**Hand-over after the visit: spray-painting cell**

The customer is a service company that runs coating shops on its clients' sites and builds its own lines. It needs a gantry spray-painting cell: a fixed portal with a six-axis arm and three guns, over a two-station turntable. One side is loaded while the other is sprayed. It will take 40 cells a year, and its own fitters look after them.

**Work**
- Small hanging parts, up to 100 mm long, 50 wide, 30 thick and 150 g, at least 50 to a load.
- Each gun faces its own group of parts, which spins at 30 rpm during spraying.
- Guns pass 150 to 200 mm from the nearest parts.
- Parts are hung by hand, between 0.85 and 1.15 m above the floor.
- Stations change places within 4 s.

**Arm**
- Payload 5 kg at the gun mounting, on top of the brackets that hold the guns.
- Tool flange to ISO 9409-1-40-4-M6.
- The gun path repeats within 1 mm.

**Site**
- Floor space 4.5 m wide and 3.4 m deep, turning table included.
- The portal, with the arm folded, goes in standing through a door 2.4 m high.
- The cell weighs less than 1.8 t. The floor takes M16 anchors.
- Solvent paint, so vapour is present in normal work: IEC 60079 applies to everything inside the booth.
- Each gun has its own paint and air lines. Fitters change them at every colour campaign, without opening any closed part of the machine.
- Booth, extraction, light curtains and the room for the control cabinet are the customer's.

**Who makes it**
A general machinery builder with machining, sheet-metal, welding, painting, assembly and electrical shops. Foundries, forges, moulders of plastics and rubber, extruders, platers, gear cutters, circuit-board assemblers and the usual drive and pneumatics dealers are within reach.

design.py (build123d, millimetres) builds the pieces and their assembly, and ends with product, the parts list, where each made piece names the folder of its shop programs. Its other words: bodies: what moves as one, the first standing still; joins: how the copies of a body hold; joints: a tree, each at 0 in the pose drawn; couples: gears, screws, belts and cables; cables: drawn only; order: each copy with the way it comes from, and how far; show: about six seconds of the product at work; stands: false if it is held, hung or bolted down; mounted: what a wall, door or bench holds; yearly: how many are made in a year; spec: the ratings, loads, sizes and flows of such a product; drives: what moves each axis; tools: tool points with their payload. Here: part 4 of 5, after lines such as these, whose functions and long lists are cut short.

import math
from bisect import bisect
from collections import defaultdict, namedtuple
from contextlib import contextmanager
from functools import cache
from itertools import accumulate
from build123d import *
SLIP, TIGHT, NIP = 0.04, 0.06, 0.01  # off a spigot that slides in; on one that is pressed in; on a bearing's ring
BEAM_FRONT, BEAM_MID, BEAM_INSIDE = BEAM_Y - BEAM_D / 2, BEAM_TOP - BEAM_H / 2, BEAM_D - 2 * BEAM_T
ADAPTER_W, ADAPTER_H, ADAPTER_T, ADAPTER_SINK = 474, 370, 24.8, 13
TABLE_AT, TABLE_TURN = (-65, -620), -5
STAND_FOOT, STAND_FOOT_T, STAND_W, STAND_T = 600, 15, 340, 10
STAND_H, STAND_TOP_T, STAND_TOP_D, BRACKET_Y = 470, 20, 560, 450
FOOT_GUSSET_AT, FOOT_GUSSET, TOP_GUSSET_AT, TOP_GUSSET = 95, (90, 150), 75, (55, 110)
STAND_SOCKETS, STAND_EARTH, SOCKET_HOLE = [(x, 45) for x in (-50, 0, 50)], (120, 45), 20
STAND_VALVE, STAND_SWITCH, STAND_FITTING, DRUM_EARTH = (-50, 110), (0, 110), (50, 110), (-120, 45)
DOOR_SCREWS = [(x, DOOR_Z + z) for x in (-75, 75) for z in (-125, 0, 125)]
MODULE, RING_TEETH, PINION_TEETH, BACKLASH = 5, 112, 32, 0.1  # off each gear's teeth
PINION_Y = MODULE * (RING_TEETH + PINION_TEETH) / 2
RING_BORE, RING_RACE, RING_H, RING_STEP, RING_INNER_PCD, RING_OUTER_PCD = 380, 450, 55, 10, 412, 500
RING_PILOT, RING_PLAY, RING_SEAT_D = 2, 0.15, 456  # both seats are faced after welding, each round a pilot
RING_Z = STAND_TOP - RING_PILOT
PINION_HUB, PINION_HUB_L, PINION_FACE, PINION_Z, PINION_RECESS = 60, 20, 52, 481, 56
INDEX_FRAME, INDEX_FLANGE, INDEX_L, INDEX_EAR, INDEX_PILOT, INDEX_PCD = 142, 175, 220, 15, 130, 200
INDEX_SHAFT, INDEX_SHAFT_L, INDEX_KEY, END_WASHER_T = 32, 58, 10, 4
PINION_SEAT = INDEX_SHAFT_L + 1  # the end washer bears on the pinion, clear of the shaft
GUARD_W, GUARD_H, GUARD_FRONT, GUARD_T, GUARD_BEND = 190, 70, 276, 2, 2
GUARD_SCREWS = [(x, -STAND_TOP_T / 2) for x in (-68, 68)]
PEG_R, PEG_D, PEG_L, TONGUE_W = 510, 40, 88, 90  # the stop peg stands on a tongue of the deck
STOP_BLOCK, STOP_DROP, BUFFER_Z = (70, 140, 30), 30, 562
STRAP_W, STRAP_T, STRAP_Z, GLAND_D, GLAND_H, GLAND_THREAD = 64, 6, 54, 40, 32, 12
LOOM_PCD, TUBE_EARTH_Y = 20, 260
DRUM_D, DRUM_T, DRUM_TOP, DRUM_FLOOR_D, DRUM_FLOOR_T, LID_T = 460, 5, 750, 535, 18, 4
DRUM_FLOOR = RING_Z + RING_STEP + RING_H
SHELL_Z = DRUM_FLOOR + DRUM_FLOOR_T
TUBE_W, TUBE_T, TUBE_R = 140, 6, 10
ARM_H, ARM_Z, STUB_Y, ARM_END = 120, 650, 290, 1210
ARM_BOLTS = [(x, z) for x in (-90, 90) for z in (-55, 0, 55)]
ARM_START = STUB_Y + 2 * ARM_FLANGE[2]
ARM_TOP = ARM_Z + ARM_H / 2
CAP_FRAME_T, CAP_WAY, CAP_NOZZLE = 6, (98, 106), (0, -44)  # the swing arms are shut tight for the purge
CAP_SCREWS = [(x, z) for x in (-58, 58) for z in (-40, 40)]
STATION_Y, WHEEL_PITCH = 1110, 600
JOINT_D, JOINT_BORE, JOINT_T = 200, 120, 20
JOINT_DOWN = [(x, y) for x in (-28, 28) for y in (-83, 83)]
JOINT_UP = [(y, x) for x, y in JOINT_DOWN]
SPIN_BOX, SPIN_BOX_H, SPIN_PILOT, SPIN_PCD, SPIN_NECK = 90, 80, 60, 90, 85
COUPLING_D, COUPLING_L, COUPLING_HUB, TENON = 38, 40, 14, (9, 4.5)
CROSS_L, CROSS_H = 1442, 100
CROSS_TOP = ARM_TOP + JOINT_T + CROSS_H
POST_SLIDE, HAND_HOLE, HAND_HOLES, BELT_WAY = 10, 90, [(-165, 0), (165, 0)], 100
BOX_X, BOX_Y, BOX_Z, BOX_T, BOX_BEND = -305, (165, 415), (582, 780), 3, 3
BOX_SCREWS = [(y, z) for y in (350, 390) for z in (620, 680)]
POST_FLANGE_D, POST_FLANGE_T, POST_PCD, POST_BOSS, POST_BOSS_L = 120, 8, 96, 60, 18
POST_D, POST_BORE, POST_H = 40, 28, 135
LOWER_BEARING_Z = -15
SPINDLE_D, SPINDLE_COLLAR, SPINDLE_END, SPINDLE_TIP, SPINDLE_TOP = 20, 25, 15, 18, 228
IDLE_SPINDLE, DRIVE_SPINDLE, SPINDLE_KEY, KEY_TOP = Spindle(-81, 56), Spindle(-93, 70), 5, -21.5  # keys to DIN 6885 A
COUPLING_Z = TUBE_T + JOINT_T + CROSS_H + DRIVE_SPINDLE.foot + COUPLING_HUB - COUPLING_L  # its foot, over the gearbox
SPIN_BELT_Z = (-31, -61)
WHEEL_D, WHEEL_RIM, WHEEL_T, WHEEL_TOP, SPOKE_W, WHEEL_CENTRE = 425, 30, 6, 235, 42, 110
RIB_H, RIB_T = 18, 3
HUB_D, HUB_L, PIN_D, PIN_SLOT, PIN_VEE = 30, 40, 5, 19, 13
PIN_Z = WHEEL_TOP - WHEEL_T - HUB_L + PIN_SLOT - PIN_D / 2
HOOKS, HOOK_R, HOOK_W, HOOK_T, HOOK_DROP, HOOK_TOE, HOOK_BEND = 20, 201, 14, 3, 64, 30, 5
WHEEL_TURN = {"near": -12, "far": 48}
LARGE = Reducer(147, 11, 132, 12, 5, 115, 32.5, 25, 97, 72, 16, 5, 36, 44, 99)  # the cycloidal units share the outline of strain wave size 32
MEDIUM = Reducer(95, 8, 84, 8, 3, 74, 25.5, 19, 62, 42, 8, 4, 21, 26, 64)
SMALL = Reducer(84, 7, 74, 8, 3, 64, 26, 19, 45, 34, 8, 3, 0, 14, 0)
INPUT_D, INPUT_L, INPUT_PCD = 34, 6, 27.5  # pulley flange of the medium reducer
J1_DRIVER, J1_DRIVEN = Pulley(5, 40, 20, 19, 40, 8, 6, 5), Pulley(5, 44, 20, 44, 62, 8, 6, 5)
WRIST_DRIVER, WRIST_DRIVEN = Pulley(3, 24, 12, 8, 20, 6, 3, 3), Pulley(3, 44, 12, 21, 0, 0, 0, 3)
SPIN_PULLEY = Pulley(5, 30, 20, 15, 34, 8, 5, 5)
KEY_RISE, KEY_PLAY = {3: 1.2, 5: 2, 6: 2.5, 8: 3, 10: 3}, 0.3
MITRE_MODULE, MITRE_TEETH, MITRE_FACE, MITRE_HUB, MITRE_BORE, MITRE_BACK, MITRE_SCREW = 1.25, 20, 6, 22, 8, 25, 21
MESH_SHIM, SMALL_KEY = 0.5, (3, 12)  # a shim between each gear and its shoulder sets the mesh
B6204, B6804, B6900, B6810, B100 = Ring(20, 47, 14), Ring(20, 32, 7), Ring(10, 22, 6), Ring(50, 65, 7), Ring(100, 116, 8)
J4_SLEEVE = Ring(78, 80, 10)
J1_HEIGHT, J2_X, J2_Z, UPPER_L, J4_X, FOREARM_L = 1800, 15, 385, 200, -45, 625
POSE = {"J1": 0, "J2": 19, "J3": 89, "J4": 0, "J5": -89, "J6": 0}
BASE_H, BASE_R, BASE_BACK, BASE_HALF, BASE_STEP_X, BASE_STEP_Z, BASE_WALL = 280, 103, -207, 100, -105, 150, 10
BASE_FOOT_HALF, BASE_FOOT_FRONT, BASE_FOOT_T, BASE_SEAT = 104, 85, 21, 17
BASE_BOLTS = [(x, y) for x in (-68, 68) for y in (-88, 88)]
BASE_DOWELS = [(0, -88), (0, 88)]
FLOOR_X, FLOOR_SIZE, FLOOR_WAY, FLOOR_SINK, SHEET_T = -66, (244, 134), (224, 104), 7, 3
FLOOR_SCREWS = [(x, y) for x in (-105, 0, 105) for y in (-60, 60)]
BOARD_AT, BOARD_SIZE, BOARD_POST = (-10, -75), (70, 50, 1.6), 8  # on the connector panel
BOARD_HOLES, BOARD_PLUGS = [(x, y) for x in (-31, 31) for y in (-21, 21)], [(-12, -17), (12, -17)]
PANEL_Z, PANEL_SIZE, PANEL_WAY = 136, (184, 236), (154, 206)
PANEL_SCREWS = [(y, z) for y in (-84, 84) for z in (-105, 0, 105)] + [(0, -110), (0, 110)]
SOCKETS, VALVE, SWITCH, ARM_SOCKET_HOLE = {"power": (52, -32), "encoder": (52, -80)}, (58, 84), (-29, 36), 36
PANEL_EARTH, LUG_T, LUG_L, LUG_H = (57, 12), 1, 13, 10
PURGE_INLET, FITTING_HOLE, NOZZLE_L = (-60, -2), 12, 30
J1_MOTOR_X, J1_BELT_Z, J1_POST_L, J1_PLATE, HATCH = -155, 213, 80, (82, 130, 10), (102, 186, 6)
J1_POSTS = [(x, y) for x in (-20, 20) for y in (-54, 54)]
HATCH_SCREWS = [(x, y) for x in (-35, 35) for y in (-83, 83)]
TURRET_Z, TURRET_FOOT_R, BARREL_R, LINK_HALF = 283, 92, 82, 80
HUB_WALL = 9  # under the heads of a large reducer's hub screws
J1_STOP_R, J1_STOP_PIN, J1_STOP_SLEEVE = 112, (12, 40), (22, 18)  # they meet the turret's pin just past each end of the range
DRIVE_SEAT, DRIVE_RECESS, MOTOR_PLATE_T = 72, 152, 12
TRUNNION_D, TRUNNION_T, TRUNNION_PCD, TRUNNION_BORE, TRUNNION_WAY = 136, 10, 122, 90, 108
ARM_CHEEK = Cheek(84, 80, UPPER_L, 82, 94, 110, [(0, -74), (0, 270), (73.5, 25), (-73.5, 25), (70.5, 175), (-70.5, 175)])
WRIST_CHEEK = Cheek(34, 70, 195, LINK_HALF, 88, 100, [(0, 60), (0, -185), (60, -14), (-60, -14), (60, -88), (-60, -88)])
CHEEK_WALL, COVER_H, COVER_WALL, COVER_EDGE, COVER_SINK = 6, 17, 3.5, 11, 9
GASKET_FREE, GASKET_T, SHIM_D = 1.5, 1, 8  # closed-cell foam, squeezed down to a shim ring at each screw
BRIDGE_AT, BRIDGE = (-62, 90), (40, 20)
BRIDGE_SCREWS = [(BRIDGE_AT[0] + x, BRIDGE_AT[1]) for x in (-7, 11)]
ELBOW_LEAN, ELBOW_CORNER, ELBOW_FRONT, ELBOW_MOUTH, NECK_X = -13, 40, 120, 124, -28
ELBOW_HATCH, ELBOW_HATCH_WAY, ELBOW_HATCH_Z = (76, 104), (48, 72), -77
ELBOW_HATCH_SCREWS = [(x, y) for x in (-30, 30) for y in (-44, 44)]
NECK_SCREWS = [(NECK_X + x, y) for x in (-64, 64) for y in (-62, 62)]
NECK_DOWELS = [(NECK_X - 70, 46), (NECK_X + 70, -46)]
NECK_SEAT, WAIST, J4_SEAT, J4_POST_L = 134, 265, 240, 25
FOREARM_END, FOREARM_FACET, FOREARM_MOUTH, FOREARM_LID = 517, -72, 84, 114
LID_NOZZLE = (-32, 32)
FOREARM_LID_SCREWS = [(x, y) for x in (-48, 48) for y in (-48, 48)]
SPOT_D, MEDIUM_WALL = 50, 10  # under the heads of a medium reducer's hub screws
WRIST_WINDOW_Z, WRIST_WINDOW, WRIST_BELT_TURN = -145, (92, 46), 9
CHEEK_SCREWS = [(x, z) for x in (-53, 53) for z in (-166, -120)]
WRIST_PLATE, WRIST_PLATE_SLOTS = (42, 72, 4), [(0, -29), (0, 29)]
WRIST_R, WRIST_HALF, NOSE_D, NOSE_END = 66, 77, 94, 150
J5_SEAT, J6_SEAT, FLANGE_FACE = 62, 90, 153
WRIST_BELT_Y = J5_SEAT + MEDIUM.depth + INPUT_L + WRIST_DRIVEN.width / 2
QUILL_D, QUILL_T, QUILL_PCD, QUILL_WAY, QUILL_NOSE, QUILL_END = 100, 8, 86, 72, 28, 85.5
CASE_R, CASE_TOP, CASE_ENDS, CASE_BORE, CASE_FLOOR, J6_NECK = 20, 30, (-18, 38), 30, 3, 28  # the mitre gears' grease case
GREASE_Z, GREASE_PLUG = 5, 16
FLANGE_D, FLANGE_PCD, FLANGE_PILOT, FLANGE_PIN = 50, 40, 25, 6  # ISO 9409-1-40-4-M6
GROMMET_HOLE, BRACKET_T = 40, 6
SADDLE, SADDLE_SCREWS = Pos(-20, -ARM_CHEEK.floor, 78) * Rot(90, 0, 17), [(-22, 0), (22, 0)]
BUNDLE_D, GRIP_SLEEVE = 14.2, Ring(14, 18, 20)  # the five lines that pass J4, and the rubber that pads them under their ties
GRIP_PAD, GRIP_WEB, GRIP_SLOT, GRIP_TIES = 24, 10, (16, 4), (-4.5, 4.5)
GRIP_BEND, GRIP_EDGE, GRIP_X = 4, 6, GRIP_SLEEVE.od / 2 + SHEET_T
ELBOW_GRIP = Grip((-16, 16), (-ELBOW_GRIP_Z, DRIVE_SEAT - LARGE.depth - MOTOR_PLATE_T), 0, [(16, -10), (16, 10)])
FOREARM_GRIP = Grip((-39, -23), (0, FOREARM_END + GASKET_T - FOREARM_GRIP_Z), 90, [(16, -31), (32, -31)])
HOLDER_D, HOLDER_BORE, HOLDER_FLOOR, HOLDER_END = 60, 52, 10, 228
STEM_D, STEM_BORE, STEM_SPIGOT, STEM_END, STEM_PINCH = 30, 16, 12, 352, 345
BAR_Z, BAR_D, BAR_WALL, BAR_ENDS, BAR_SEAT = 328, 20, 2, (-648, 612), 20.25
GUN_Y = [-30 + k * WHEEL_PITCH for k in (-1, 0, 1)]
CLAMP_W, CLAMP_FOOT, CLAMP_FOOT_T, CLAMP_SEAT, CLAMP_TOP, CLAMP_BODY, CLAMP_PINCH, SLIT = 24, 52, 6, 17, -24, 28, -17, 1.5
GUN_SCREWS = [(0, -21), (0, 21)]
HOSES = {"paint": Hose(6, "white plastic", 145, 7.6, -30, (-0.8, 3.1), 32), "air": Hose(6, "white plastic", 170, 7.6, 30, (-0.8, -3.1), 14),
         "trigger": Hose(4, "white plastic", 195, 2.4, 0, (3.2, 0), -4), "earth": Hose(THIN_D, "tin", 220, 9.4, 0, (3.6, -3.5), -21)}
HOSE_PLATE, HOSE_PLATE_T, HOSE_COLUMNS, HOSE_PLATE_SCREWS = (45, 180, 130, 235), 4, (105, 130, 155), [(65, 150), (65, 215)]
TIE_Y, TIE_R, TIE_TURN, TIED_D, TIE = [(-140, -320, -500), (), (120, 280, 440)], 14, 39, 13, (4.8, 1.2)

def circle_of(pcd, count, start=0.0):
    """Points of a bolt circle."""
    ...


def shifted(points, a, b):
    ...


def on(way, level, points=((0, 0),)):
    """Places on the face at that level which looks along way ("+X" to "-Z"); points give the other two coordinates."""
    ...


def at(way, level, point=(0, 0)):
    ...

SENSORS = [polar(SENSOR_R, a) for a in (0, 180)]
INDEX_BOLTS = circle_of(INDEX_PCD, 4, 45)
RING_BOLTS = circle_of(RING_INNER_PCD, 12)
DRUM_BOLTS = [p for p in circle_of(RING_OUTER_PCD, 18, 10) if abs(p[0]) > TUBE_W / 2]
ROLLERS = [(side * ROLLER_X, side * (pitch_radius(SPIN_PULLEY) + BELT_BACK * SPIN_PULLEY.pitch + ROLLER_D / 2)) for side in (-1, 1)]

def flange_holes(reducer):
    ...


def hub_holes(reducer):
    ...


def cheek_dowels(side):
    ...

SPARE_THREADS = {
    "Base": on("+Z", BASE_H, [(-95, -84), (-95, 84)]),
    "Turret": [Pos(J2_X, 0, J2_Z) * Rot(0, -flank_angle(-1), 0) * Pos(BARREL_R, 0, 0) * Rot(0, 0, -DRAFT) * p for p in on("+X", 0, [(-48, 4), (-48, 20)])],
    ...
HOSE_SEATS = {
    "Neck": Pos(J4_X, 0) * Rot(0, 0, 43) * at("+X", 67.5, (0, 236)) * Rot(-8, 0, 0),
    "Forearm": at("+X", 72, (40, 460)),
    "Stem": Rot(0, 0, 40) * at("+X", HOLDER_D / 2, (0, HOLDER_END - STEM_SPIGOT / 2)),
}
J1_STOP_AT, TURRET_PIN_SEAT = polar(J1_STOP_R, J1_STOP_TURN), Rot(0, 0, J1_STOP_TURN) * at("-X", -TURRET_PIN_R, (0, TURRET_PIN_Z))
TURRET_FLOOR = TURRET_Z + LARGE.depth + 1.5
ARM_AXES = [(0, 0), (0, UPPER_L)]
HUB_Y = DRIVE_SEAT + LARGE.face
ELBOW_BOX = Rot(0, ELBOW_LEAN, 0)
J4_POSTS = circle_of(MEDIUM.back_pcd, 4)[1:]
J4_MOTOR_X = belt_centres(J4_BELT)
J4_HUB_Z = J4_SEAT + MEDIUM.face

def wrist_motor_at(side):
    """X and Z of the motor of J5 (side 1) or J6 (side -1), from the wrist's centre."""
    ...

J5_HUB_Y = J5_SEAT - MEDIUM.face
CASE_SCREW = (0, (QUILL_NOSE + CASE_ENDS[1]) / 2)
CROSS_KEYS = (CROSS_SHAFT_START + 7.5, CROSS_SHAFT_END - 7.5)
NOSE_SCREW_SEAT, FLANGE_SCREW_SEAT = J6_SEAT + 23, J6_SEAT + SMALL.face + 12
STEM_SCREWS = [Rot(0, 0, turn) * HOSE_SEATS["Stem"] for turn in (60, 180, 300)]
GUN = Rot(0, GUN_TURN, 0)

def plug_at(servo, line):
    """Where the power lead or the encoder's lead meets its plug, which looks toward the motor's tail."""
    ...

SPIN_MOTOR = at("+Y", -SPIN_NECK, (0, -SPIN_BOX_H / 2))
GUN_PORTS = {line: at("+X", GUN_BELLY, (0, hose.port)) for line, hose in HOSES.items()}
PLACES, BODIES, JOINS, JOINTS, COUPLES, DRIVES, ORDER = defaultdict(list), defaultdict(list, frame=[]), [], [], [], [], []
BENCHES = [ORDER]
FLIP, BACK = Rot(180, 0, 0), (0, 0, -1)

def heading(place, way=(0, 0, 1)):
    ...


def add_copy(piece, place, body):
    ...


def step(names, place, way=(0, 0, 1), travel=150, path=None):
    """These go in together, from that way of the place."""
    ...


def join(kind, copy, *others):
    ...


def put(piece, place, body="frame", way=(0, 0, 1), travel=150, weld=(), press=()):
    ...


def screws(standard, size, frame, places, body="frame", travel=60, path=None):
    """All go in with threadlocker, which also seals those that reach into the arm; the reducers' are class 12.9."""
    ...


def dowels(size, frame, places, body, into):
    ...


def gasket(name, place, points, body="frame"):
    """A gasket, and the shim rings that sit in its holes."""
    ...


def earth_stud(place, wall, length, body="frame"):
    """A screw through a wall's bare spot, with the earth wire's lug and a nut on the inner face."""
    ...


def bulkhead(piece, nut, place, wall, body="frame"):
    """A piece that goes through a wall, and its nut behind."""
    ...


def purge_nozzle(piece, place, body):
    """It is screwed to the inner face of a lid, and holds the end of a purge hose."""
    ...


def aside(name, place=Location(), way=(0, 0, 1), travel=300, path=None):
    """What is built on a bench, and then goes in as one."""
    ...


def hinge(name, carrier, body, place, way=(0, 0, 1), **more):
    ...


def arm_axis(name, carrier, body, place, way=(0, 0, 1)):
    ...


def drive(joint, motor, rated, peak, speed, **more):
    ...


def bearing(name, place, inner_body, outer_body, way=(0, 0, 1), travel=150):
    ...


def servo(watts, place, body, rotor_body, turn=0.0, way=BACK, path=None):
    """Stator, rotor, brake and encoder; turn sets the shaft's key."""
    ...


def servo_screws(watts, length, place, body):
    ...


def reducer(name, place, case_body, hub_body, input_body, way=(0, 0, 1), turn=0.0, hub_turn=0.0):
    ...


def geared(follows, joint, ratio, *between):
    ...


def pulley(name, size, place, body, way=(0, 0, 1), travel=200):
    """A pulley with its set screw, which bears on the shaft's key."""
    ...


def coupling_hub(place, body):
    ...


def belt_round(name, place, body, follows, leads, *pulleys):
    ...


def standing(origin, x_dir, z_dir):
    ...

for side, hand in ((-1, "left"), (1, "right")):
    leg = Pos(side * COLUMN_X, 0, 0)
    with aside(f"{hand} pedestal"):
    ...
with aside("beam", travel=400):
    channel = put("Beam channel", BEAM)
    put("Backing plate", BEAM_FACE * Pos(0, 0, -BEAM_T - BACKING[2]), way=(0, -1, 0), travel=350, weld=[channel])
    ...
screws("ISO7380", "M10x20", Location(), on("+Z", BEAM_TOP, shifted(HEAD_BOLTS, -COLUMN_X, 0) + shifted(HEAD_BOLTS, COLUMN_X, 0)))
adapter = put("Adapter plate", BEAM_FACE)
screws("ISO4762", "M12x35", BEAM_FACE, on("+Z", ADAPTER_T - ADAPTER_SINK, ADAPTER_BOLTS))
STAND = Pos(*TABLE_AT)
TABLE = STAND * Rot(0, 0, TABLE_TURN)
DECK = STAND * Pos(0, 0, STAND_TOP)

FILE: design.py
with aside("stand", way=(0, -1, 0), travel=800):
    foot, base_line = put("Stand foot", STAND), STAND * Pos(0, 0, STAND_FOOT_T)
    sides = [put(piece, base_line * at("+X", s * (STAND_W - STAND_T) / 2 - STAND_T / 2), way=(0, 0, s), weld=[foot]) for piece, s in (("Door side", 1), ("Stand side", -1))]
    walls = {0: sides[0], 180: sides[1],
             270: put("Stand front", base_line * at("-Y", STAND_T - STAND_W / 2), weld=[foot, *sides]),
             90: put("Stand back", base_line * at("-Y", STAND_W / 2), way=BACK, travel=300, weld=[foot, *sides])}
    put("Cable strap", STAND * Pos(0, 0, STRAP_Z), travel=450, weld=sides)
    top = put("Stand top", STAND * Pos(0, 0, STAND_H), weld=walls.values())
    for turn, wall in walls.items():
        for side in (-1, 1):
            put("Foot gusset", base_line * Rot(0, 0, turn) * at("-Y", side * FOOT_GUSSET_AT + STAND_T / 2, (STAND_W / 2, 0)), way=(1, 0, 0), travel=300, weld=[wall, foot])
            if turn != 90:
                put("Top gusset", STAND * Rot(0, 0, turn) * at("+Y", side * TOP_GUSSET_AT - STAND_T / 2, (STAND_W / 2, STAND_H)), way=(1, 0, 0), weld=[wall, top])
    put("Stop peg", DECK * Pos(0, PEG_R), weld=[top])


def behind_stand(point):
    return STAND * at("+Y", STAND_W / 2, (point[0], point[1] + STAND_FOOT_T))


TABLE_SOCKETS = [behind_stand(point) for point in STAND_SOCKETS]
for place in TABLE_SOCKETS:
    bulkhead("Socket", "Socket nut", place, STAND_T)
for piece, nut, point in (("Relief valve", "Socket nut", STAND_VALVE), ("Pressure switch", "Fitting nut", STAND_SWITCH), ("Fitting", "Fitting nut", STAND_FITTING)):
    bulkhead(piece, nut, behind_stand(point), STAND_T)
STAND_LUG, DRUM_LUG = (behind_stand(point) * at("-Z", -STAND_T) * Rot(0, 0, turn) for point, turn in ((STAND_EARTH, 180), (DRUM_EARTH, 0)))
for place in (STAND_LUG, DRUM_LUG):
    earth_stud(place, STAND_T, 16)
LOWER_GLAND = STAND * Pos(0, 0, STRAP_Z + STRAP_T) * Rot(0, 0, -90)  # the lines hang straight at mid-swing
bulkhead("Cable gland", "Gland nut", LOWER_GLAND, STRAP_T)
for point in SENSORS:
    put("Sensor", STAND * Pos(*point, STAND_H), way=BACK, travel=60)
RING = STAND * Pos(0, 0, RING_Z)
step([add_copy("Slewing inner", RING, "frame"), ring_gear := add_copy("Slewing gear", RING * Rot(0, 0, TABLE_TURN), "table")], RING)
screws("ISO4762", "M10x60", RING, on("+Z", RING_H - 11, RING_BOLTS), travel=150)
INDEX = STAND * Pos(0, PINION_Y, STAND_H)
PINION = INDEX * Rot(0, 0, 270 + 180 / PINION_TEETH + (90 - TABLE_TURN) * RING_TEETH / PINION_TEETH)
INDEX_MOTOR = INDEX * Pos(0, 0, -INDEX_L) * Rot(0, 0, 180)
gearbox = [add_copy("Index gearbox", INDEX, "frame"), add_copy("Index output", PINION, "pinion"), add_copy("Index input", INDEX_MOTOR, "index rotor")]
step(gearbox, INDEX, path=[(0, 0, -100), (0, 300, 0)])
screws("ISO7380", "M10x35", INDEX, on("+Z", STAND_TOP_T, INDEX_BOLTS), travel=150)
place = PINION * Pos(0, 0, PINION_Z - STAND_H)
pinion = put("Pinion", place, "pinion")
put("End washer", place * Pos(0, 0, PINION_SEAT), "pinion")
screws("ISO7380", "M10x20", place, on("+Z", PINION_SEAT + END_WASHER_T), "pinion")
put("Pinion guard", DECK)
screws("ISO7380", "M6x12", DECK, on("+Y", BRACKET_Y + GUARD_T, GUARD_SCREWS))
motor = servo(1000, INDEX_MOTOR, "frame", "index rotor", path=[(0, 0, -58), (0, -300, 0)])
servo_screws(1000, 25, INDEX_MOTOR, "frame")
hinge("index", "frame", "table", TABLE, range=[-180 - TABLE_TURN, -TABLE_TURN])
hinge("pinion", "frame", "pinion", INDEX)
hinge("index rotor", "frame", "index rotor", INDEX)
COUPLES.append({"follows": "pinion", "drive": "index", "ratio": -RING_TEETH / PINION_TEETH, "between": [pinion, ring_gear]})
geared("index rotor", "pinion", 40, gearbox[2], gearbox[1])
drive("index", motor, 600, 1200, 85)  # the peak is limited in the servo drive, for the gearbox

# ---------------------------------------------------------------- drum, swing arms, crossbeams and wheels
STATIONS = {"far": TABLE, "near": TABLE * Rot(0, 0, 180)}
TUBE_LUG = TABLE * at("-X", TUBE_W / 2 - TUBE_T, (TUBE_EARTH_Y, ARM_Z)) * Rot(0, 0, 180)
ARM_MOUTH = at("+Y", ARM_END, (0, ARM_Z)) * Rot(0, 0, 180)
ARM_NOZZLE = ARM_MOUTH * at("-Z", CAP_FRAME_T + GASKET_T, CAP_NOZZLE)
with aside("drum"):
    floor = put("Drum floor", TABLE * at("-Z", SHELL_Z), "table", BACK)
    put("Sensor flag", TABLE * at("-Z", DRUM_FLOOR - RING_PILOT, SENSORS[0]), "table", weld=[floor])
    shell = put("Drum shell", TABLE * Pos(0, 0, SHELL_Z), "table", weld=[floor])
    tube = put("Drum tube", TABLE * Pos(0, 0, ARM_Z), "table", (0, 1, 0), 600, weld=[shell])
    for station in STATIONS.values():
        put("Drum flange", station * at("+Y", STUB_Y, (0, ARM_Z)), "table", weld=[tube])
    put("Drum lid", TABLE * Pos(0, 0, DRUM_TOP - LID_T), "table", weld=[shell])
    bulkhead("Cable gland", "Gland nut", TABLE * at("-Z", ARM_Z - ARM_H / 2), TUBE_T, "table")
    earth_stud(TUBE_LUG, TUBE_T, 12, "table")
screws("ISO4762", "M10x30", TABLE, on("+Z", SHELL_Z, DRUM_BOLTS), "table", 250)

for name, station in STATIONS.items():
    spin, box, cross = f"{name} spin", station * Pos(0, STATION_Y, ARM_TOP - TUBE_T), station * Pos(0, STATION_Y, CROSS_TOP)
    wheel_turn = Rot(0, 0, WHEEL_TURN[name])
    with aside(f"{name} swing arm", station, path=[(0, 20, 0), (0, 0, 400)]):
        arm = put("Swing arm", station * Pos(0, 0, ARM_Z), "table")
        put("Arm flange", station * at("-Y", ARM_START, (0, ARM_Z)), "table", weld=[arm])
        put("Cap frame", station * ARM_MOUTH, "table", weld=[arm])
        stop = station * Pos(0, PEG_R, BUFFER_Z) * Rot(0, 0, 180 * (name == "near")) * at("+X", TUBE_W / 2)
        put("Stop block", stop * Pos(0, STOP_BLOCK[1] / 2 - STOP_DROP, STOP_BLOCK[2] / 2), "table", weld=[arm])
        step([add_copy("Buffer", stop, "table"), add_copy("Buffer rod", stop, "table")], stop)
        output = box * wheel_turn * Rot(0, 0, 90)
        with aside(f"{name} spin drive", station, path=[(0, 0, -24), (0, 400, 0)]):
            gearbox = [add_copy("Spin gearbox", box, "table"), add_copy("Spin output", output, spin), add_copy("Spin input", box * SPIN_MOTOR, f"{spin} rotor")]
            step(gearbox, box)
            motor = servo(500, box * SPIN_MOTOR, "table", f"{spin} rotor")
            servo_screws(500, 16, box * SPIN_MOTOR, "table")
        lower_hub = coupling_hub(output * Pos(0, 0, COUPLING_Z), spin)
        screws("ISO4762", "M6x16", box, on("+Z", TUBE_T, circle_of(SPIN_PCD, 4, 45)), "table")
    for row in (ARM_BOLTS[:3], ARM_BOLTS[3:]):  # flanges and gearbox lie on flange sealant
        screws("ISO4762", "M10x30", station, on("+Y", ARM_START, shifted(row, 0, ARM_Z)), "table", path=[(0, 0, 60), (3 * row[0][0], 0, 0)])
    cap = station * ARM_MOUTH * Pos(0, 0, CAP_FRAME_T)
    gasket("Cap", cap, CAP_SCREWS, "table")
    with aside(f"{name} cap", cap):
        put("Arm cap", cap * Pos(0, 0, GASKET_T), "table")
        purge_nozzle("Purge nozzle" if name == "far" else "Purge intake", station * ARM_NOZZLE, "table")
    screws("ISO7380", "M4x10", cap, on("+Z", GASKET_T + SHEET_T, CAP_SCREWS), "table")
    join("rests", put("Coupling disc", box * wheel_turn * Pos(0, 0, COUPLING_Z), spin), lower_hub)
    joint = station * Pos(0, STATION_Y, ARM_TOP)
    spindles, pulleys, pins = {-1: f"{spin} a", 0: spin, 1: f"{spin} b"}, {}, {}
    with aside(f"{name} crossbeam"):
        beam = put("Crossbeam", cross * Pos(0, 0, -CROSS_H / 2), "table")
        put("Joint ring", joint, "table", BACK)
        screws("ISO4762", "M6x30", joint, on("-Z", 0, JOINT_UP), "table")
        rollers = {}
        for k, point in zip((-1, 1), ROLLERS):
            rollers[k] = add_copy("Roller", cross * Pos(*point), f"{spindles[k]} roller")
            step([add_copy("Roller stud", cross * Pos(*point), "table"), rollers[k]], cross, (k, 0, 0), 350)
        screws("ISO7380", "M8x16", cross, on("+Z", 0, ROLLERS), "table")
        for k, body in spindles.items():
            post = cross * Pos(k * WHEEL_PITCH, 0, 0)
            turning = post * wheel_turn
            with aside(f"{body} post"):
                flange = put("Post flange", post, "table")
                lower = bearing("6204", post * Pos(0, 0, LOWER_BEARING_Z), body, "table")
                shaft = put("Spindle" if k else "Drive spindle", turning, body, travel=220, press=[lower[0]])
                tube = put("Post tube", post, "table", travel=250, press=[flange])
                upper = bearing("6804", post * Pos(0, 0, POST_H - B6804.width), body, "table")
                JOINS += [[lower[1], flange, "press"], [upper[0], shaft, "press"], [upper[1], tube, "press"]]
                put("Flinger", post * Pos(0, 0, POST_H), body, press=[shaft])
                pins[k], = dowels(f"{PIN_D}x{HUB_D}", turning, on("+X", -HUB_D / 2, [(0, PIN_Z)]), body, shaft)
                put("Earthing ring", post, "table", BACK, press=[flange])
                key, size = ("Key", IDLE_SPINDLE) if k else ("Long key", DRIVE_SPINDLE)
                put(key, turning * at("+X", SPINDLE_END / 2 + KEY_RISE[SPINDLE_KEY], (0, KEY_TOP - size.key_l / 2)), body, press=[shaft])
                for side, z in zip((-1, 1), SPIN_BELT_Z):
                    if k in (0, side):
                        pulleys[k, side] = pulley("Spin", SPIN_PULLEY, turning * Pos(0, 0, z), body, BACK)
                if not k:
                    coupling_hub(turning * at("-Z", DRIVE_SPINDLE.foot + COUPLING_HUB), body)
            screws("ISO7380", "M6x16", post, on("+Z", POST_FLANGE_T, circle_of(POST_PCD, 4, 45)), "table")
            hinge(body, "table", body, post)
        for side, z, point in zip((-1, 1), SPIN_BELT_Z, ROLLERS):
            belt = belt_round("Spin", cross * Pos(0, 0, z) * Rot(0, 0, 90 - 90 * side), "table", spindles[side], spin, pulleys[side, side], pulleys[0, side])
            hinge(f"{spindles[side]} roller", "table", f"{spindles[side]} roller", cross * Pos(*point))
            COUPLES.append({"follows": f"{spindles[side]} roller", "drive": spin, "between": [rollers[side], pulleys[0, side]], "belt": belt, "crossed": True})
        for way, x in (("-X", -CROSS_L / 2), ("+X", CROSS_L / 2)):
            put("Crossbeam plug", cross * at(way, x, (0, -CROSS_H / 2)), "table", press=[beam])
        for point in HAND_HOLES:
            put("Hand hole plug", cross * at("-Z", -CROSS_H, point), "table", press=[beam])
    screws("ISO4762", "M6x30", joint, on("+Z", JOINT_T, JOINT_DOWN), "table")
    for k, body in spindles.items():
        under = cross * Pos(k * WHEEL_PITCH, 0, WHEEL_TOP - WHEEL_T) * wheel_turn
        with aside(f"{body} wheel"):
            wheel = put("Wheel", under, body)
            hub = put("Wheel hub", under, body, BACK, weld=[wheel])
            hooks = [add_copy("Hook", under * Rot(0, 0, 360 * (n + 0.5) / HOOKS) * Pos(HOOK_R, 0, -HOOK_DROP), body) for n in range(HOOKS)]
            ribs = [add_copy("Spoke rib", under * Rot(0, 0, turn) * at("-Y", RIB_T / 2), body) for turn in range(0, 360, 90)]
            step(hooks + ribs, under, BACK)
            join("weld", wheel, *hooks, *ribs)
        join("rests", hub, pins[k])
    hinge(f"{spin} rotor", "table", f"{spin} rotor", box * SPIN_MOTOR)
    geared(f"{spin} rotor", spin, 20, gearbox[2], gearbox[1])
    drive(spin, motor, 10, 20, 240)  # motor and gearbox give 28 N m and 120 rpm; the servo drive limits the torque for the belts, and the speed to 40 rpm to keep swinging parts apart
with aside("blue box", TABLE, path=[(-10, 0, 0), (-300, 200, 0)]):
    tray = put("Box tray", TABLE * Pos(BOX_X, BOX_Y[1], BOX_Z[0]), "table")
    put("Box back", TABLE * Pos(-TUBE_W / 2, BOX_Y[1], BOX_Z[0]), "table", (0, 1, 0), 300, weld=[tray])
screws("ISO7380", "M5x10", TABLE, on("-X", -TUBE_W / 2 - BOX_T, BOX_SCREWS), "table")
place = STAND * at("+X", STAND_W / 2, (0, STAND_FOOT_T))  # the glands are tightened and the sensors set before the door goes on
put("Stand door", place)
screws("ISO7380", "M6x12", place, on("+Z", SHEET_T, DOOR_SCREWS))

# ---------------------------------------------------------------- the arm, from base to flange
ALONG_Y = (0, 1, 0)
BASE = standing((0, BEAM_FRONT - ADAPTER_T, J1_HEIGHT), (0, 0, -1), (0, -1, 0))
TURRET = BASE * Rot(0, 0, POSE["J1"])
SHOULDER = TURRET * Pos(J2_X, 0, J2_Z)
UPPER = SHOULDER * Rot(0, POSE["J2"], 0)
ELBOW = UPPER * Pos(0, 0, UPPER_L) * Rot(0, POSE["J3"], 0)
FOREARM = ELBOW * Pos(J4_X, 0, 0) * Rot(0, 0, POSE["J4"])
FORK = FOREARM * Pos(0, 0, FOREARM_L)
WRIST = FORK * Rot(0, POSE["J5"], 0)
TOOL = WRIST * Rot(0, 0, POSE["J6"])
BAR = TOOL * Pos(0, 0, BAR_Z)
PANEL = BASE * standing((BASE_BACK - GASKET_T, 0, PANEL_Z), (0, 1, 0), (1, 0, 0)) * Pos(0, 0, -SHEET_T)
BASE_FLOOR = BASE * Pos(FLOOR_X, 0, FLOOR_SINK - GASKET_T - SHEET_T)
BOARD = PANEL * Pos(*BOARD_AT, SHEET_T + BOARD_POST)
PANEL_LUG = PANEL * Pos(*PANEL_EARTH, SHEET_T) * Rot(0, 0, -90)
BOND_LUGS = PANEL * at("-Z", 0, PANEL_EARTH), BASE * at("+Z", HOSE_PLATE_T, HOSE_PLATE_SCREWS[0]) * Rot(0, 0, 180)
FOREARM_NOZZLE = FOREARM * at("-Z", FOREARM_END + GASKET_T, LID_NOZZLE)
ELBOW_BRACKET = ELBOW * standing((J4_X + GRIP_X, ELBOW_GRIP.pad[1], 0), (-1, 0, 0), (0, -1, 0))
FOREARM_BRACKET = FOREARM * standing((GRIP_X, 0, FOREARM_END + GASKET_T), (-1, 0, 0), BACK)
HOSE_CLAMPS = {"elbow": ELBOW * HOSE_SEATS["Neck"], "forearm": FOREARM * HOSE_SEATS["Forearm"], "flange": TOOL * HOSE_SEATS["Stem"]}
MOTORS = {"J1": BASE * Pos(J1_MOTOR_X, 0, BASE_H - J1_POST_L - J1_PLATE[2]) * Rot(0, 0, 90)}


def pitch_drive(joint, watts, frame, body, hub_turn, ratio):
    """J2 and J3: reducer, plate and motor slide in from +Y as one cartridge; the trunnion closes -Y."""
    place = frame * at("+Y", DRIVE_SEAT)
    MOTORS[joint] = face = place * Pos(0, 0, -LARGE.depth - MOTOR_PLATE_T)
    with aside(f"{joint} cartridge", place):
        unit = reducer(joint, place, body, "upper arm", f"{joint} rotor", hub_turn=hub_turn)
        put(f"{joint} motor plate", face, body, BACK)
        screws("ISO4762", "M5x12", face, on("-Z", 6, circle_of(LARGE.back_pcd, 4)), body)
        motor = servo(watts, face, body, f"{joint} rotor")
        servo_screws(watts, 16, face, body)
        if joint == "J3":
            put("Elbow bracket", ELBOW_BRACKET, body)
            screws("ISO4762", "M4x12", ELBOW_BRACKET, on("+Z", SHEET_T, ELBOW_GRIP.screws), body)
    screws("ISO4762", "M5x20", place, on("+Z", LARGE.flange, flange_holes(LARGE)), body)
    trunnion = put("Trunnion", frame * at("-Y", -LINK_HALF), body)
    screws("ISO4762", "M4x12", frame, on("-Y", 4.5 - LINK_HALF, circle_of(TRUNNION_PCD, 6)), body)
    hinge(f"{joint} rotor", body, f"{joint} rotor", place)
    geared(f"{joint} rotor", joint, ratio, unit[2], unit[1])
    return motor, trunnion


def tie_down(bracket, size, frame, body, path=None):
    """A slit sleeve goes round the wrist's lines, and two ties squeeze it onto a bracket's pad."""
    place = frame * Pos(GRIP_X, *size.pad) * Rot(size.turn - 90, 0, 0)
    sleeve = add_copy("Harness sleeve", place * Pos(0, 0, -GRIP_SLEEVE.width / 2), body)
    step([sleeve], frame, (1, 0, 0), 40, path)
    ties = [add_copy("Harness tie", place * Pos(0, 0, z), body) for z in GRIP_TIES]
    BENCHES[-1].append({"put": ties, "in_place": "tied"})
    for tie in ties:
        join("tie", tie, bracket, sleeve)


def side_covers(name, cheek, frame, body):
    for side in (1, -1):
        place = frame * standing((0, side * cheek.rim, 0), (-side, 0, 0), (0, side, 0))
        gasket(name, place, cheek.screws, body)
        put(f"{name} cover", place * Pos(0, 0, GASKET_T), body)
        screws("ISO4762", "M4x16", place, on("+Z", GASKET_T + COVER_H - COVER_SINK, cheek.screws), body)


def wrist_motor(joint, side, leads, driven):
    """The motor of J5 or J6 with its pulley and slotted plate goes through the cheek's window, takes its belt, and is screwed down taut."""
    x, z = wrist_motor_at(side)
    MOTORS[joint] = face = FORK * standing((x, side * WRIST_CHEEK.floor, z), (-side, 0, 0), (0, side, 0))
    with aside(f"{joint} motor", face):
        motor = servo(150, face, "forearm", f"{joint} rotor", -WRIST_BELT_TURN)
        wheel = pulley("Wrist driver", WRIST_DRIVER, face * Pos(0, 0, WRIST_BELT_Y - WRIST_CHEEK.floor) * Rot(0, 0, -WRIST_BELT_TURN) * FLIP, f"{joint} rotor", BACK)
        put("Wrist motor plate", face, "forearm")
        servo_screws(150, 10, face, "forearm")
    belt_round(joint, wrist_belt(side), "forearm", f"{joint} rotor", leads, wheel, driven)
    screws("ISO7380", "M4x10", face, on("+Z", WRIST_PLATE[2], WRIST_PLATE_SLOTS), "forearm")
    hinge(f"{joint} rotor", "forearm", f"{joint} rotor", face)
    return motor


def small_key(frame, z, body, shaft):
    put("Small key", frame * at("+X", MITRE_BORE / 2 + KEY_RISE[SMALL_KEY[0]], (0, z)), body, travel=20, press=[shaft])


def mitre_gear(frame, body, shaft):
    put("Mesh shim", frame * Pos(0, 0, MITRE_BACK), body, BACK)
    small_key(frame, CROSS_KEYS[0], body, shaft)
    gear = put("Mitre gear", frame, body, BACK)
    screws("ISO4026", "M4x6", frame, on("+X", MITRE_BORE / 2 + KEY_RISE[SMALL_KEY[0]] + 6, [(0, MITRE_SCREW)]), body, 30)
    return gear


def wrist_belt(side):
    return FORK * standing((0, side * WRIST_BELT_Y, 0), (-side, 0, 0), (0, side, 0)) * Rot(0, 0, -90 - WRIST_BELT_TURN)


dowels("8x20", BASE, on("+Z", -12, BASE_DOWELS), "frame", adapter)

with aside("arm", BASE, travel=60):
    # J1: the reducer's hub stands still on the base, and its case turns with the turret
    base = put("Base", BASE)
    pin = put("Stop pin", BASE * Pos(*J1_STOP_AT, BASE_H + J1_STOP_SLEEVE[1] - J1_STOP_PIN[1]), press=[base])
    put("Stop sleeve", BASE * Pos(*J1_STOP_AT, BASE_H), press=[pin])
    place = BASE * at("-Z", TURRET_Z)
    with aside("turret", BASE):
        turret = put("Turret", TURRET, "turret")
        put("J1 liner", TURRET * Pos(0, 0, TURRET_FLOOR + 1), "turret", BACK, press=[turret])
        unit = reducer("J1", place, "turret", "frame", "J1 input", turn=180)
        screws("ISO4762", "M5x20", place, on("+Z", LARGE.flange, flange_holes(LARGE)), "turret")
    screws("ISO4762", "M5x16", place, on("+Z", LARGE.face + HUB_WALL, hub_holes(LARGE)), travel=300)
    belt = BASE * Pos(0, 0, J1_BELT_Z) * Rot(0, 0, 180)
    driven = pulley("J1 driven", J1_DRIVEN, belt * FLIP, "J1 input", travel=260)
    hatch, plate = BASE * Pos(J1_MOTOR_X, 0, BASE_H), MOTORS["J1"] * Rot(0, 0, -90)
    with aside("J1 motor", BASE):
        motor = servo(750, MOTORS["J1"], "frame", "J1 rotor", 90)
        driver = pulley("J1 driver", J1_DRIVER, belt * Pos(-J1_MOTOR_X, 0, 0), "J1 rotor")
        put("J1 motor plate", plate)
        servo_screws(750, 16, MOTORS["J1"], "frame")
        for point in J1_POSTS:
            put("J1 post", plate * Pos(*point, J1_PLATE[2]))
        screws("ISO4762", "M6x20", plate, on("-Z", 0, J1_POSTS[:2]))
        put("Motor hatch", hatch)  # it lies on flange sealant, as the neck and the fork's cheeks do
        screws("ISO7380", "M6x16", hatch, on("+Z", HATCH[2], J1_POSTS))
    belt_round("J1", belt, "frame", "J1 rotor", "J1 input", driver, driven)
    screws("ISO7380", "M6x16", hatch, on("+Z", HATCH[2], HATCH_SCREWS))
    put("Turret pin", TURRET * TURRET_PIN_SEAT, "turret", press=[turret])
    bracket = plate * Pos(-J1_MOTOR_X, 0, -BRACKET_T)
    with aside("harness bracket", BASE, path=[(0, 0, -12), (34, 0, 0), (0, 0, -125), (-320, 0, 0)]):
        put("Harness bracket", bracket)
        put("Grommet", bracket, travel=20)
    screws("ISO4762", "M6x25", plate, on("-Z", -BRACKET_T, J1_POSTS[2:]), path=[(0, 0, 135), (-150, 0, 0)])
    arm_axis("J1", "frame", "turret", BASE)
    hinge("J1 input", "frame", "J1 input", BASE)
    hinge("J1 rotor", "frame", "J1 rotor", plate)
    geared("J1 input", "J1", -120, unit[2], unit[0])
    drive("J1", motor, 245, 500, 185)

    # J2
    motor, shoulder_pin = pitch_drive("J2", 750, SHOULDER, "turret", POSE["J2"], 137)
    arm_axis("J2", "turret", "upper arm", UPPER, ALONG_Y)
    drive("J2", motor, 245, 500, 185)
    with aside("drive cheek", UPPER, ALONG_Y):
        put("Drive cheek", UPPER, "upper arm")
        put("Bridge", UPPER * Pos(BRIDGE_AT[0], 0, BRIDGE_AT[1]), "upper arm", (0, -1, 0))
        screws("ISO4762", "M6x35", UPPER, on("+Y", HUB_Y + HUB_WALL, BRIDGE_SCREWS), "upper arm")
    screws("ISO4762", "M5x16", UPPER, on("+Y", HUB_Y + HUB_WALL, hub_holes(LARGE)), "upper arm")

    # J3
    with aside("elbow", ELBOW, (0, -1, 0)):
        elbow = put("Elbow", ELBOW, "elbow")
        dowels("5x16", ELBOW, on("+Z", ELBOW_FRONT - 8, NECK_DOWELS), "elbow", elbow)
        motor, elbow_pin = pitch_drive("J3", 500, ELBOW, "elbow", -POSE["J3"], 160)
    screws("ISO4762", "M5x16", UPPER, on("+Y", HUB_Y + HUB_WALL, shifted(hub_holes(LARGE), 0, UPPER_L)), "upper arm")
    arm_axis("J3", "upper arm", "elbow", ELBOW, ALONG_Y)
    drive("J3", motor, 178, 372, 180)
    with aside("cable cheek", UPPER, (0, -1, 0)):
        cheek = put("Cable cheek", UPPER, "upper arm")
        for centre, trunnion in zip(ARM_AXES, (shoulder_pin, elbow_pin)):
            rings = bearing("100", UPPER * at("-Y", -ARM_CHEEK.inner - 1, centre), "elbow" if centre[1] else "turret", "upper arm", BACK)
            JOINS += [[rings[0], trunnion, "press"], [rings[1], cheek, "press"]]
    screws("ISO4762", "M6x25", UPPER, on("-Y", -ARM_CHEEK.floor, BRIDGE_SCREWS), "upper arm")

    # J4
    place = ELBOW * Pos(J4_X, 0, J4_SEAT)
    plate = place * Pos(0, 0, -MEDIUM.depth - J4_POST_L - WRIST_PLATE[2])
    belt = place * Pos(0, 0, -MEDIUM.depth - INPUT_L - WRIST_DRIVEN.width / 2)
    MOTORS["J4"] = plate * Pos(J4_MOTOR_X, 0, 0) * Rot(0, 0, -90)
    with aside("neck", ELBOW, travel=60):
        neck = put("Neck", ELBOW, "elbow")
        unit = reducer("Wrist", place, "elbow", "forearm", "J4 input")
        screws("ISO4762", "M3x16", place, on("+Z", MEDIUM.flange, flange_holes(MEDIUM)), "elbow")
        put("J4 seal", ELBOW * at("-Z", WAIST, (J4_X, 0)), "elbow", BACK, press=[neck])
        driven = put("Wrist driven pulley", belt, "J4 input", BACK)
        screws("ISO7380", "M3x16", belt, on("-Z", -WRIST_DRIVEN.width / 2, circle_of(INPUT_PCD, 4)), "J4 input", 120)
        for post in on("-Z", -MEDIUM.depth, J4_POSTS):
            put("J4 post", place * post, "elbow")
        with aside("J4 motor", plate, BACK):
            motor = servo(150, MOTORS["J4"], "elbow", "J4 rotor", 90)
            driver = pulley("Wrist driver", WRIST_DRIVER, belt * Pos(J4_MOTOR_X, 0, 0), "J4 rotor")
            put("J4 motor plate", plate, "elbow")
            servo_screws(150, 10, MOTORS["J4"], "elbow")
        belt_round("J4", belt, "elbow", "J4 rotor", "J4 input", driver, driven)
        screws("ISO4762", "M3x10", plate, on("-Z", 0, J4_POSTS), "elbow", 120)
    screws("ISO4762", "M6x25", ELBOW, on("+Z", NECK_SEAT, NECK_SCREWS), "elbow")
    with aside("forearm", FOREARM, travel=100):
        forearm = put("Forearm", FOREARM, "forearm")
        put("Wrist liner", FOREARM * Pos(0, 0, J4_HUB_Z), "forearm", travel=350, press=[forearm])
        put("J4 sleeve", FOREARM * Pos(0, 0, WAIST + 1 - J4_SLEEVE.width), "forearm", BACK, press=[forearm])
        for way, side in (("+Y", 1), ("-Y", -1)):
            dowels("5x12", FORK, on(way, side * (LINK_HALF - 6), cheek_dowels(side)), "forearm", forearm)
    screws("ISO4762", "M4x16", FOREARM, on("+Z", J4_HUB_Z + MEDIUM_WALL, hub_holes(MEDIUM)), "forearm", 300)
    arm_axis("J4", "elbow", "forearm", FOREARM)
    hinge("J4 input", "elbow", "J4 input", place)
    hinge("J4 rotor", "elbow", "J4 rotor", MOTORS["J4"])
    geared("J4 input", "J4", -50, unit[2], unit[1])
    drive("J4", motor, 29, 56, 360)
    gasket("Forearm", FOREARM * Pos(0, 0, FOREARM_END), FOREARM_LID_SCREWS, "forearm")
    with aside("forearm lid", FOREARM):
        put("Forearm lid", FOREARM * Pos(0, 0, FOREARM_END + GASKET_T), "forearm")
        purge_nozzle("Purge nozzle", FOREARM_NOZZLE, "forearm")
        for place in on("+Z", -SHEET_T, FOREARM_GRIP.screws):
            put("Clinch stud M4x12", FOREARM_BRACKET * place, "forearm", BACK, 30, press=["Forearm lid-1"])
        bracket = put("Forearm bracket", FOREARM_BRACKET, "forearm")
        for place in on("+Z", SHEET_T, FOREARM_GRIP.screws):
            put("Lock nut M4", FOREARM_BRACKET * place, "forearm", travel=30)
        tie_down(bracket, FOREARM_GRIP, FOREARM_BRACKET, "forearm")  # the lines' tails are drawn through J4 as the lid goes on
    screws("ISO7380", "M4x10", FOREARM, on("+Z", FOREARM_END + GASKET_T + SHEET_T, FOREARM_LID_SCREWS), "forearm")

    # J5 and J6: the wrist is built on the right cheek
    place, quill_axis = FORK * at("+Y", J5_SEAT), wrist_belt(-1) * Pos(0, 0, -WRIST_BELT_Y)
    MESH_TURN = -90 + 180 / MITRE_TEETH + WRIST_BELT_TURN - POSE["J5"]  # a tooth of one mitre gear in a gap of the other
    MESH = WRIST * Rot(0, 0, MESH_TURN)
    with aside("wrist", FORK, ALONG_Y):
        put("J5 cheek", FORK, "forearm")
        put("J5 spacer", place, "forearm", BACK)
        unit = reducer("Wrist", place * FLIP, "forearm", "wrist", "J5 input", turn=WRIST_BELT_TURN, hub_turn=-POSE["J5"])
        screws("ISO4762", "M3x35", place, on("-Z", -MEDIUM.flange, flange_holes(MEDIUM)), "forearm")
        with aside("wrist barrel", WRIST, (0, -1, 0)):
            wrist = put("Wrist", WRIST, "wrist")
            put("J5 seal", WRIST * at("-Y", WRIST_HALF), "wrist", BACK, press=[wrist])
        screws("ISO4762", "M4x16", WRIST, on("-Y", J5_HUB_Y - MEDIUM_WALL, hub_holes(MEDIUM)), "wrist", 150)
        with aside("quill", WRIST, (0, -1, 0)):
            case = WRIST * at("-Y", 0)
            quill = put("Quill", case, "wrist")
            pair = [bearing("6900", quill_axis * Pos(0, 0, z), "cross shaft", "wrist", (0, 0, way)) for z, way in ((QUILL_NOSE, -1), (QUILL_END - B6900.width, 1))]
            join("press", quill, pair[0][1], pair[1][1])
            shaft = put("Cross shaft", quill_axis, "cross shaft", BACK, press=[pair[0][0], pair[1][0]])
            join("snap", put("Circlip", quill_axis * Pos(0, 0, QUILL_END + 0.05), "cross shaft"), shaft)
            second_gear = mitre_gear(quill_axis, "cross shaft", shaft)
            small_key(quill_axis, CROSS_KEYS[1], "cross shaft", shaft)
            j6_driven = pulley("Wrist driver", WRIST_DRIVER, wrist_belt(-1) * FLIP, "cross shaft", BACK)
            put("Gear case", case, "wrist", BACK)
            screws("ISO4026", "M4x10", case, on("+Y", (CASE_BORE - SLIP) / 2 + 10, [CASE_SCREW]), "wrist", 30)
            put("Grease nipple", WRIST * at("-X", -CASE_R, (0, GREASE_Z)), "wrist", travel=30)
        screws("ISO4762", "M4x10", WRIST, on("-Y", 4.5 - WRIST_HALF, circle_of(QUILL_PCD, 6)), "wrist")
        with aside("J6 gearing", WRIST):
            last = reducer("J6", WRIST * Pos(0, 0, J6_SEAT), "wrist", "flange", "J6 input", turn=MESH_TURN)
            first_gear = mitre_gear(MESH, "J6 input", last[2])
        put("Screw plug", WRIST * at("-X", 1 - WRIST_R, (0, GREASE_Z)), "wrist", travel=30)
        nose = put("Nose", WRIST, "wrist")
        screws("ISO4762", "M3x30", WRIST, on("+Z", NOSE_SCREW_SEAT, flange_holes(SMALL)), "wrist", 80)
        with aside("tool flange", TOOL):
            flange = put("Tool flange", TOOL, "flange")
            dowels(f"{FLANGE_PIN}x16", TOOL, on("+Z", FLANGE_FACE - 8, [(FLANGE_PCD / 2, 0)]), "flange", flange)
        screws("ISO4762", "M3x16", TOOL, on("+Z", FLANGE_SCREW_SEAT, hub_holes(SMALL)), "flange")
        put("J6 seal", WRIST * at("-Z", NOSE_END), "wrist", BACK, press=[nose])
        j5_driven = put("Wrist driven pulley", wrist_belt(1), "J5 input")
        screws("ISO7380", "M3x16", wrist_belt(1), on("+Z", WRIST_DRIVEN.width / 2, circle_of(INPUT_PCD, 4)), "J5 input")
    screws("ISO4762", "M6x20", FORK, on("+Y", WRIST_CHEEK.floor, CHEEK_SCREWS), "forearm")
    with aside("left cheek", FORK, (0, -1, 0)):
        cheek = put("J6 cheek", FORK, "forearm")
        rings = bearing("6810", FORK * at("+Y", -QUILL_END), "wrist", "forearm")
        JOINS += [[rings[0], quill, "press"], [rings[1], cheek, "press"]]
    screws("ISO4762", "M6x20", FORK, on("-Y", -WRIST_CHEEK.floor, CHEEK_SCREWS), "forearm")
    arm_axis("J5", "forearm", "wrist", WRIST, ALONG_Y)
    hinge("J5 input", "forearm", "J5 input", place)
    geared("J5 input", "J5", -50, unit[2], unit[1])
    drive("J5", wrist_motor("J5", 1, "J5 input", j5_driven), 29, 56, 410)
    arm_axis("J6", "wrist", "flange", TOOL)
    hinge("J6 input", "wrist", "J6 input", WRIST)
    hinge("cross shaft", "wrist", "cross shaft", quill_axis)
    geared("J6 input", "J6", -50, last[2], last[1])
    COUPLES.append({"follows": "cross shaft", "drive": "J6 input", "ratio": -1, "between": [second_gear, first_gear]})
    # bending J5 also rolls the mitre gears: the controller turns the J6 motor to cancel it, which the couples leave out
    drive("J6", wrist_motor("J6", -1, "cross shaft", j6_driven), 16, 34, 500, **{"with": "J5"})

    # The motors of J5 and J6 are plugged through the fork's windows; the others have gone in with their leads on. The bare crimp contacts
    # are drawn down through the joints to the base, where they click into the sockets, and the covers close over them.
    tie_down("Elbow bracket-1", ELBOW_GRIP, ELBOW_BRACKET, "elbow", [(0, 24, 0), (-60, 0, 0), (0, 60, 0)])  # through the hatch, with J4 at zero and the lines just slack
    put("Cable clamp", UPPER * SADDLE, "upper arm")
    screws("ISO7380", "M4x10", UPPER * SADDLE, on("+Z", 3, SADDLE_SCREWS), "upper arm")
    side_covers("Wrist", WRIST_CHEEK, FORK, "forearm")
    side_covers("Arm", ARM_CHEEK, UPPER, "upper arm")
    hatch = ELBOW * ELBOW_BOX * at("-Z", ELBOW_HATCH_Z)
    gasket("Elbow", hatch, ELBOW_HATCH_SCREWS, "elbow")
    put("Elbow hatch", hatch * Pos(0, 0, GASKET_T), "elbow")
    screws("ISO7380", "M4x10", hatch, on("+Z", GASKET_T + SHEET_T, ELBOW_HATCH_SCREWS), "elbow")
    gasket("Floor", BASE * at("-Z", FLOOR_SINK, (FLOOR_X, 0)), FLOOR_SCREWS)
    put("Base floor", BASE_FLOOR, way=BACK)
    screws("ISO7380", "M4x10", BASE_FLOOR, on("-Z", 0, FLOOR_SCREWS))
    gasket("Panel", PANEL * at("-Z", SHEET_T + GASKET_T), PANEL_SCREWS)
    with aside("connector panel", PANEL, BACK):
        put("Connector panel", PANEL)
        for point in SOCKETS.values():
            bulkhead("Arm socket", "Arm socket nut", PANEL * at("-Z", 0, point), SHEET_T)
        for piece, nut, point in (("Relief valve", "Socket nut", VALVE), ("Pressure switch", "Fitting nut", SWITCH), ("Fitting", "Fitting nut", PURGE_INLET)):
            bulkhead(piece, nut, PANEL * at("-Z", 0, point), SHEET_T)
        put("Earth lug", BOND_LUGS[0], travel=30)
        earth_stud(PANEL_LUG, SHEET_T + LUG_T, 12)
        for point in BOARD_HOLES:  # board and cell lift out with the panel
            screws("ISO7380", "M3x6", BOARD, on("-Z", -BOARD_POST - SHEET_T, [point]))
            put("Board post", BOARD * Pos(*point, -BOARD_POST))
        put("Backup board", BOARD)
        screws("ISO7380", "M3x6", BOARD, on("+Z", BOARD_SIZE[2], BOARD_HOLES))
    screws("ISO7380", "M4x12", PANEL, on("-Z", 0, PANEL_SCREWS))
    screws("ISO7380", "M6x12", BASE, SPARE_THREADS["Base"], travel=14)
    for piece, frame in (("Turret", TURRET), ("Drive cheek", UPPER), ("Forearm", FOREARM), ("Wrist", WRIST)):
        for place in SPARE_THREADS[piece]:
            screws("ISO7380", "M4x6", frame, [place], "upper arm" if frame is UPPER else piece.lower(), 20)
for x, y in BASE_BOLTS:
    screws("ISO4762", "M12x35", BASE, on("+Z", BASE_SEAT, [(x, y)]), path=[(0, 0, 45), (0, 3 * y, 0)])

# ---------------------------------------------------------------- the tool
put("Tool holder", TOOL, "flange", travel=40)
screws("ISO4762", "M6x20", TOOL, on("+Z", FLANGE_FACE + HOLDER_FLOOR, circle_of(FLANGE_PCD, 4, 45)), "flange", 100)
put("Stem", TOOL, "flange", travel=40)
for place in STEM_SCREWS:
    screws("ISO7380", "M4x12", TOOL, [place], "flange")
bar = put("Gun bar", BAR, "flange", ALONG_Y, 700)
screws("ISO4762", "M5x20", TOOL, on("-X", 7 - STEM_D / 2, [(0, STEM_PINCH)]), "flange")
join("clamp", "Stem-1", bar)
GUNS = [BAR * Pos(0, y, 0) * GUN for y in GUN_Y]
for k in (1, 0, 2):
    join("clamp", put("Gun clamp", GUNS[k], "flange", (0, math.copysign(1, GUN_Y[k]), 0), 660 if k == 1 else 80), bar)
    step([add_copy("Gun", GUNS[k], "flange"), add_copy("Air cap", GUNS[k], "flange")], GUNS[k], (1, 0, 0), 30)
    screws("ISO4762", "M4x12", GUNS[k], on("-X", CLAMP_SEAT - CLAMP_FOOT_T, GUN_SCREWS), "flange")
    screws("ISO4762", "M5x25", GUNS[k], on("-Z", -CLAMP_BODY / 2, [(CLAMP_PINCH, 0)]), "flange")
for way, y in zip(("-Y", "+Y"), BAR_ENDS):
    put("Bar plug", BAR * at(way, y), "flange", travel=40, press=[bar])

# ---------------------------------------------------------------- what holds the hoses
put("Hose plate", BASE)
put("Earth lug", BOND_LUGS[1], travel=30)
for point, under in zip(HOSE_PLATE_SCREWS, (LUG_T, 0)):
    screws("ISO7380", "M6x16", BASE, on("+Z", HOSE_PLATE_T + under, [point]))
for body, place in HOSE_CLAMPS.items():
    put("Hose clamp", place, body, travel=30)
TIED = BAR * Rot(0, TIE_TURN, 0)
INLETS, OUTLETS = {}, {}
for k, gun in enumerate(GUNS):
    for line, hose in HOSES.items():
        INLETS[k, line] = inlet = BASE * Pos(HOSE_COLUMNS[k], hose.row, HOSE_PLATE_T)
        OUTLETS[k, line] = outlet = gun * GUN_PORTS[line] * Rot(0, 0, 180 * (GUN_Y[k] > 0))  # it looks toward the stem
        if line == "earth":
            earth_stud(inlet, HOSE_PLATE_T, 12)
            put("Earth lug", outlet, "flange", travel=30)
            screws("ISO7380", "M6x10", outlet, on("+Z", LUG_T), "flange", 30)
        else:
            bulkhead("Trigger fitting" if line == "trigger" else "Fitting", "Fitting nut", inlet, HOSE_PLATE_T)
            put("Trigger elbow" if line == "trigger" else "Gun elbow", outlet, "flange", travel=30)
ties = [add_copy("Cable tie", TIED * at("+Y", y), "flange") for row in TIE_Y for y in row]
ORDER.append({"put": ties, "in_place": "tied"})
for tie in ties:
    join("tie", tie, bar)


# ================================================================ cables and hoses
CABLES = []
ALONG_X, ALONG_Z, AGAINST_Y = (1, 0, 0), (0, 0, 1), (0, -1, 0)
SHEATH = {"power": "#f07010 plastic", "encoder": "black rubber", "signal": "black rubber", "purge": "blue plastic", "earth": "green plastic"}


def way(body, frame, *stations):
    """Cross-sections of a harness, each a point and a direction; their width lies along the frame's x."""
    sections = []
    for point, along in stations:
        along = Vector(along).normalized()
        across = Vector(ALONG_X) - along * along.X if abs(along.X) < 0.99 else Vector(BACK)
        sections.append((body, frame * standing(point, across, along)))
    return sections


def lane(sections, spot=(0, 0)):
    return [[body, (place * Pos(*spot)).position, heading(place)] for body, place in sections]


def untwisted(sections):
    """The same way for a round bundle: each section is turned to follow the next."""
    result = sections[-1:]
    for body, place in sections[-2::-1]:
        across, mean = heading(result[0][1], ALONG_X), (heading(result[0][1]) + heading(place)).normalized()
        result.insert(0, (body, standing(place.position, across - mean * (2 * across.dot(mean)), heading(place))))
    return result


def into_plug(body, face, size, line):
    return lane([(body, face * plug_at(size, line))])


def from_panel(point, spot=(0, 0), run=70):
    return lane(way("frame", PANEL, ((*point, 14), ALONG_Z), ((*point, 14 + run), ALONG_Z)), spot)


def from_stand(point, spot=(0, 0)):
    return lane(way("frame", behind_stand(point), ((0, 0, -14), BACK), ((0, 0, -30), BACK)), spot)


def arch(frame, start, end, level):
    """Half a circle from one point of a level over to another, where it comes down."""
    start, end = Vector(*start, level), Vector(*end, level)
    return lane(way("frame", frame, ((start + end) / 2 + Vector(0, 0, (end - start).length / 2), end - start), (end, BACK)))


def at_lug(place, along=BACK, body="frame"):
    return lane(way(body, place, ((LUG_L, 0, LUG_H - 3), along)))


def into_nozzle(body, place, run):
    return lane(way(body, place, ((0, 0, NOZZLE_L + run), BACK), ((0, 0, NOZZLE_L), BACK)))


def cable(d, finish, through):
    CABLES.append({"d": d, "finish": finish, "through": through})


# The harness is loose leads in two flat rows. It crosses the axes of J2 and J3 in the cable cheek, and bows between them for slack.
# Nothing grips it between the sockets and the cheek's clamp, so J1 twists some 600 of its length.
# The wrist's five lines turn onto the axis of J4 at the elbow's rear, and lie straight and loose, in silicone-free grease, from the ties there to those in the forearm.
# It runs through the belts of J1 and J4: its contacts are drawn from the sockets to change them.
# Every lead lies in a loop in the base's trunk, so that the connector panel lifts out with its leads on.
GAP_R, TRAY_Y, TURN_R = 38, -111.5, 24.5
J1_WAY = untwisted(way("frame", BASE, ((-70, 42, 74), ALONG_X), ((0, 42, 74), ALONG_X), ((42, 0, 74), AGAINST_Y), ((5, -42, 92), (-1, 0, 0.6)), ((-18, -20, 134), (0.2, 0.7, 1)), ((0, 0, 178), ALONG_Z))
                   + way("turret", TURRET, ((0, 0, 315), ALONG_Z)))
TURRET_WAY = way("turret", TURRET, ((2, -22, 337), (0.2, -1, 0)))
J2_WAY = way("turret", SHOULDER, ((-6.5, -43, -47.5), (0.3, -1, 0.15)), ((0, -68, -GAP_R), AGAINST_Y), ((0, TRAY_Y + TURN_R, -GAP_R), AGAINST_Y))
TRAY_WAY = (way("turret", SHOULDER, ((0, TRAY_Y, TURN_R - GAP_R), ALONG_Z))
            + way("upper arm", UPPER, ((SADDLE.position.X, TRAY_Y, SADDLE.position.Z), heading(SADDLE, ALONG_Y))))
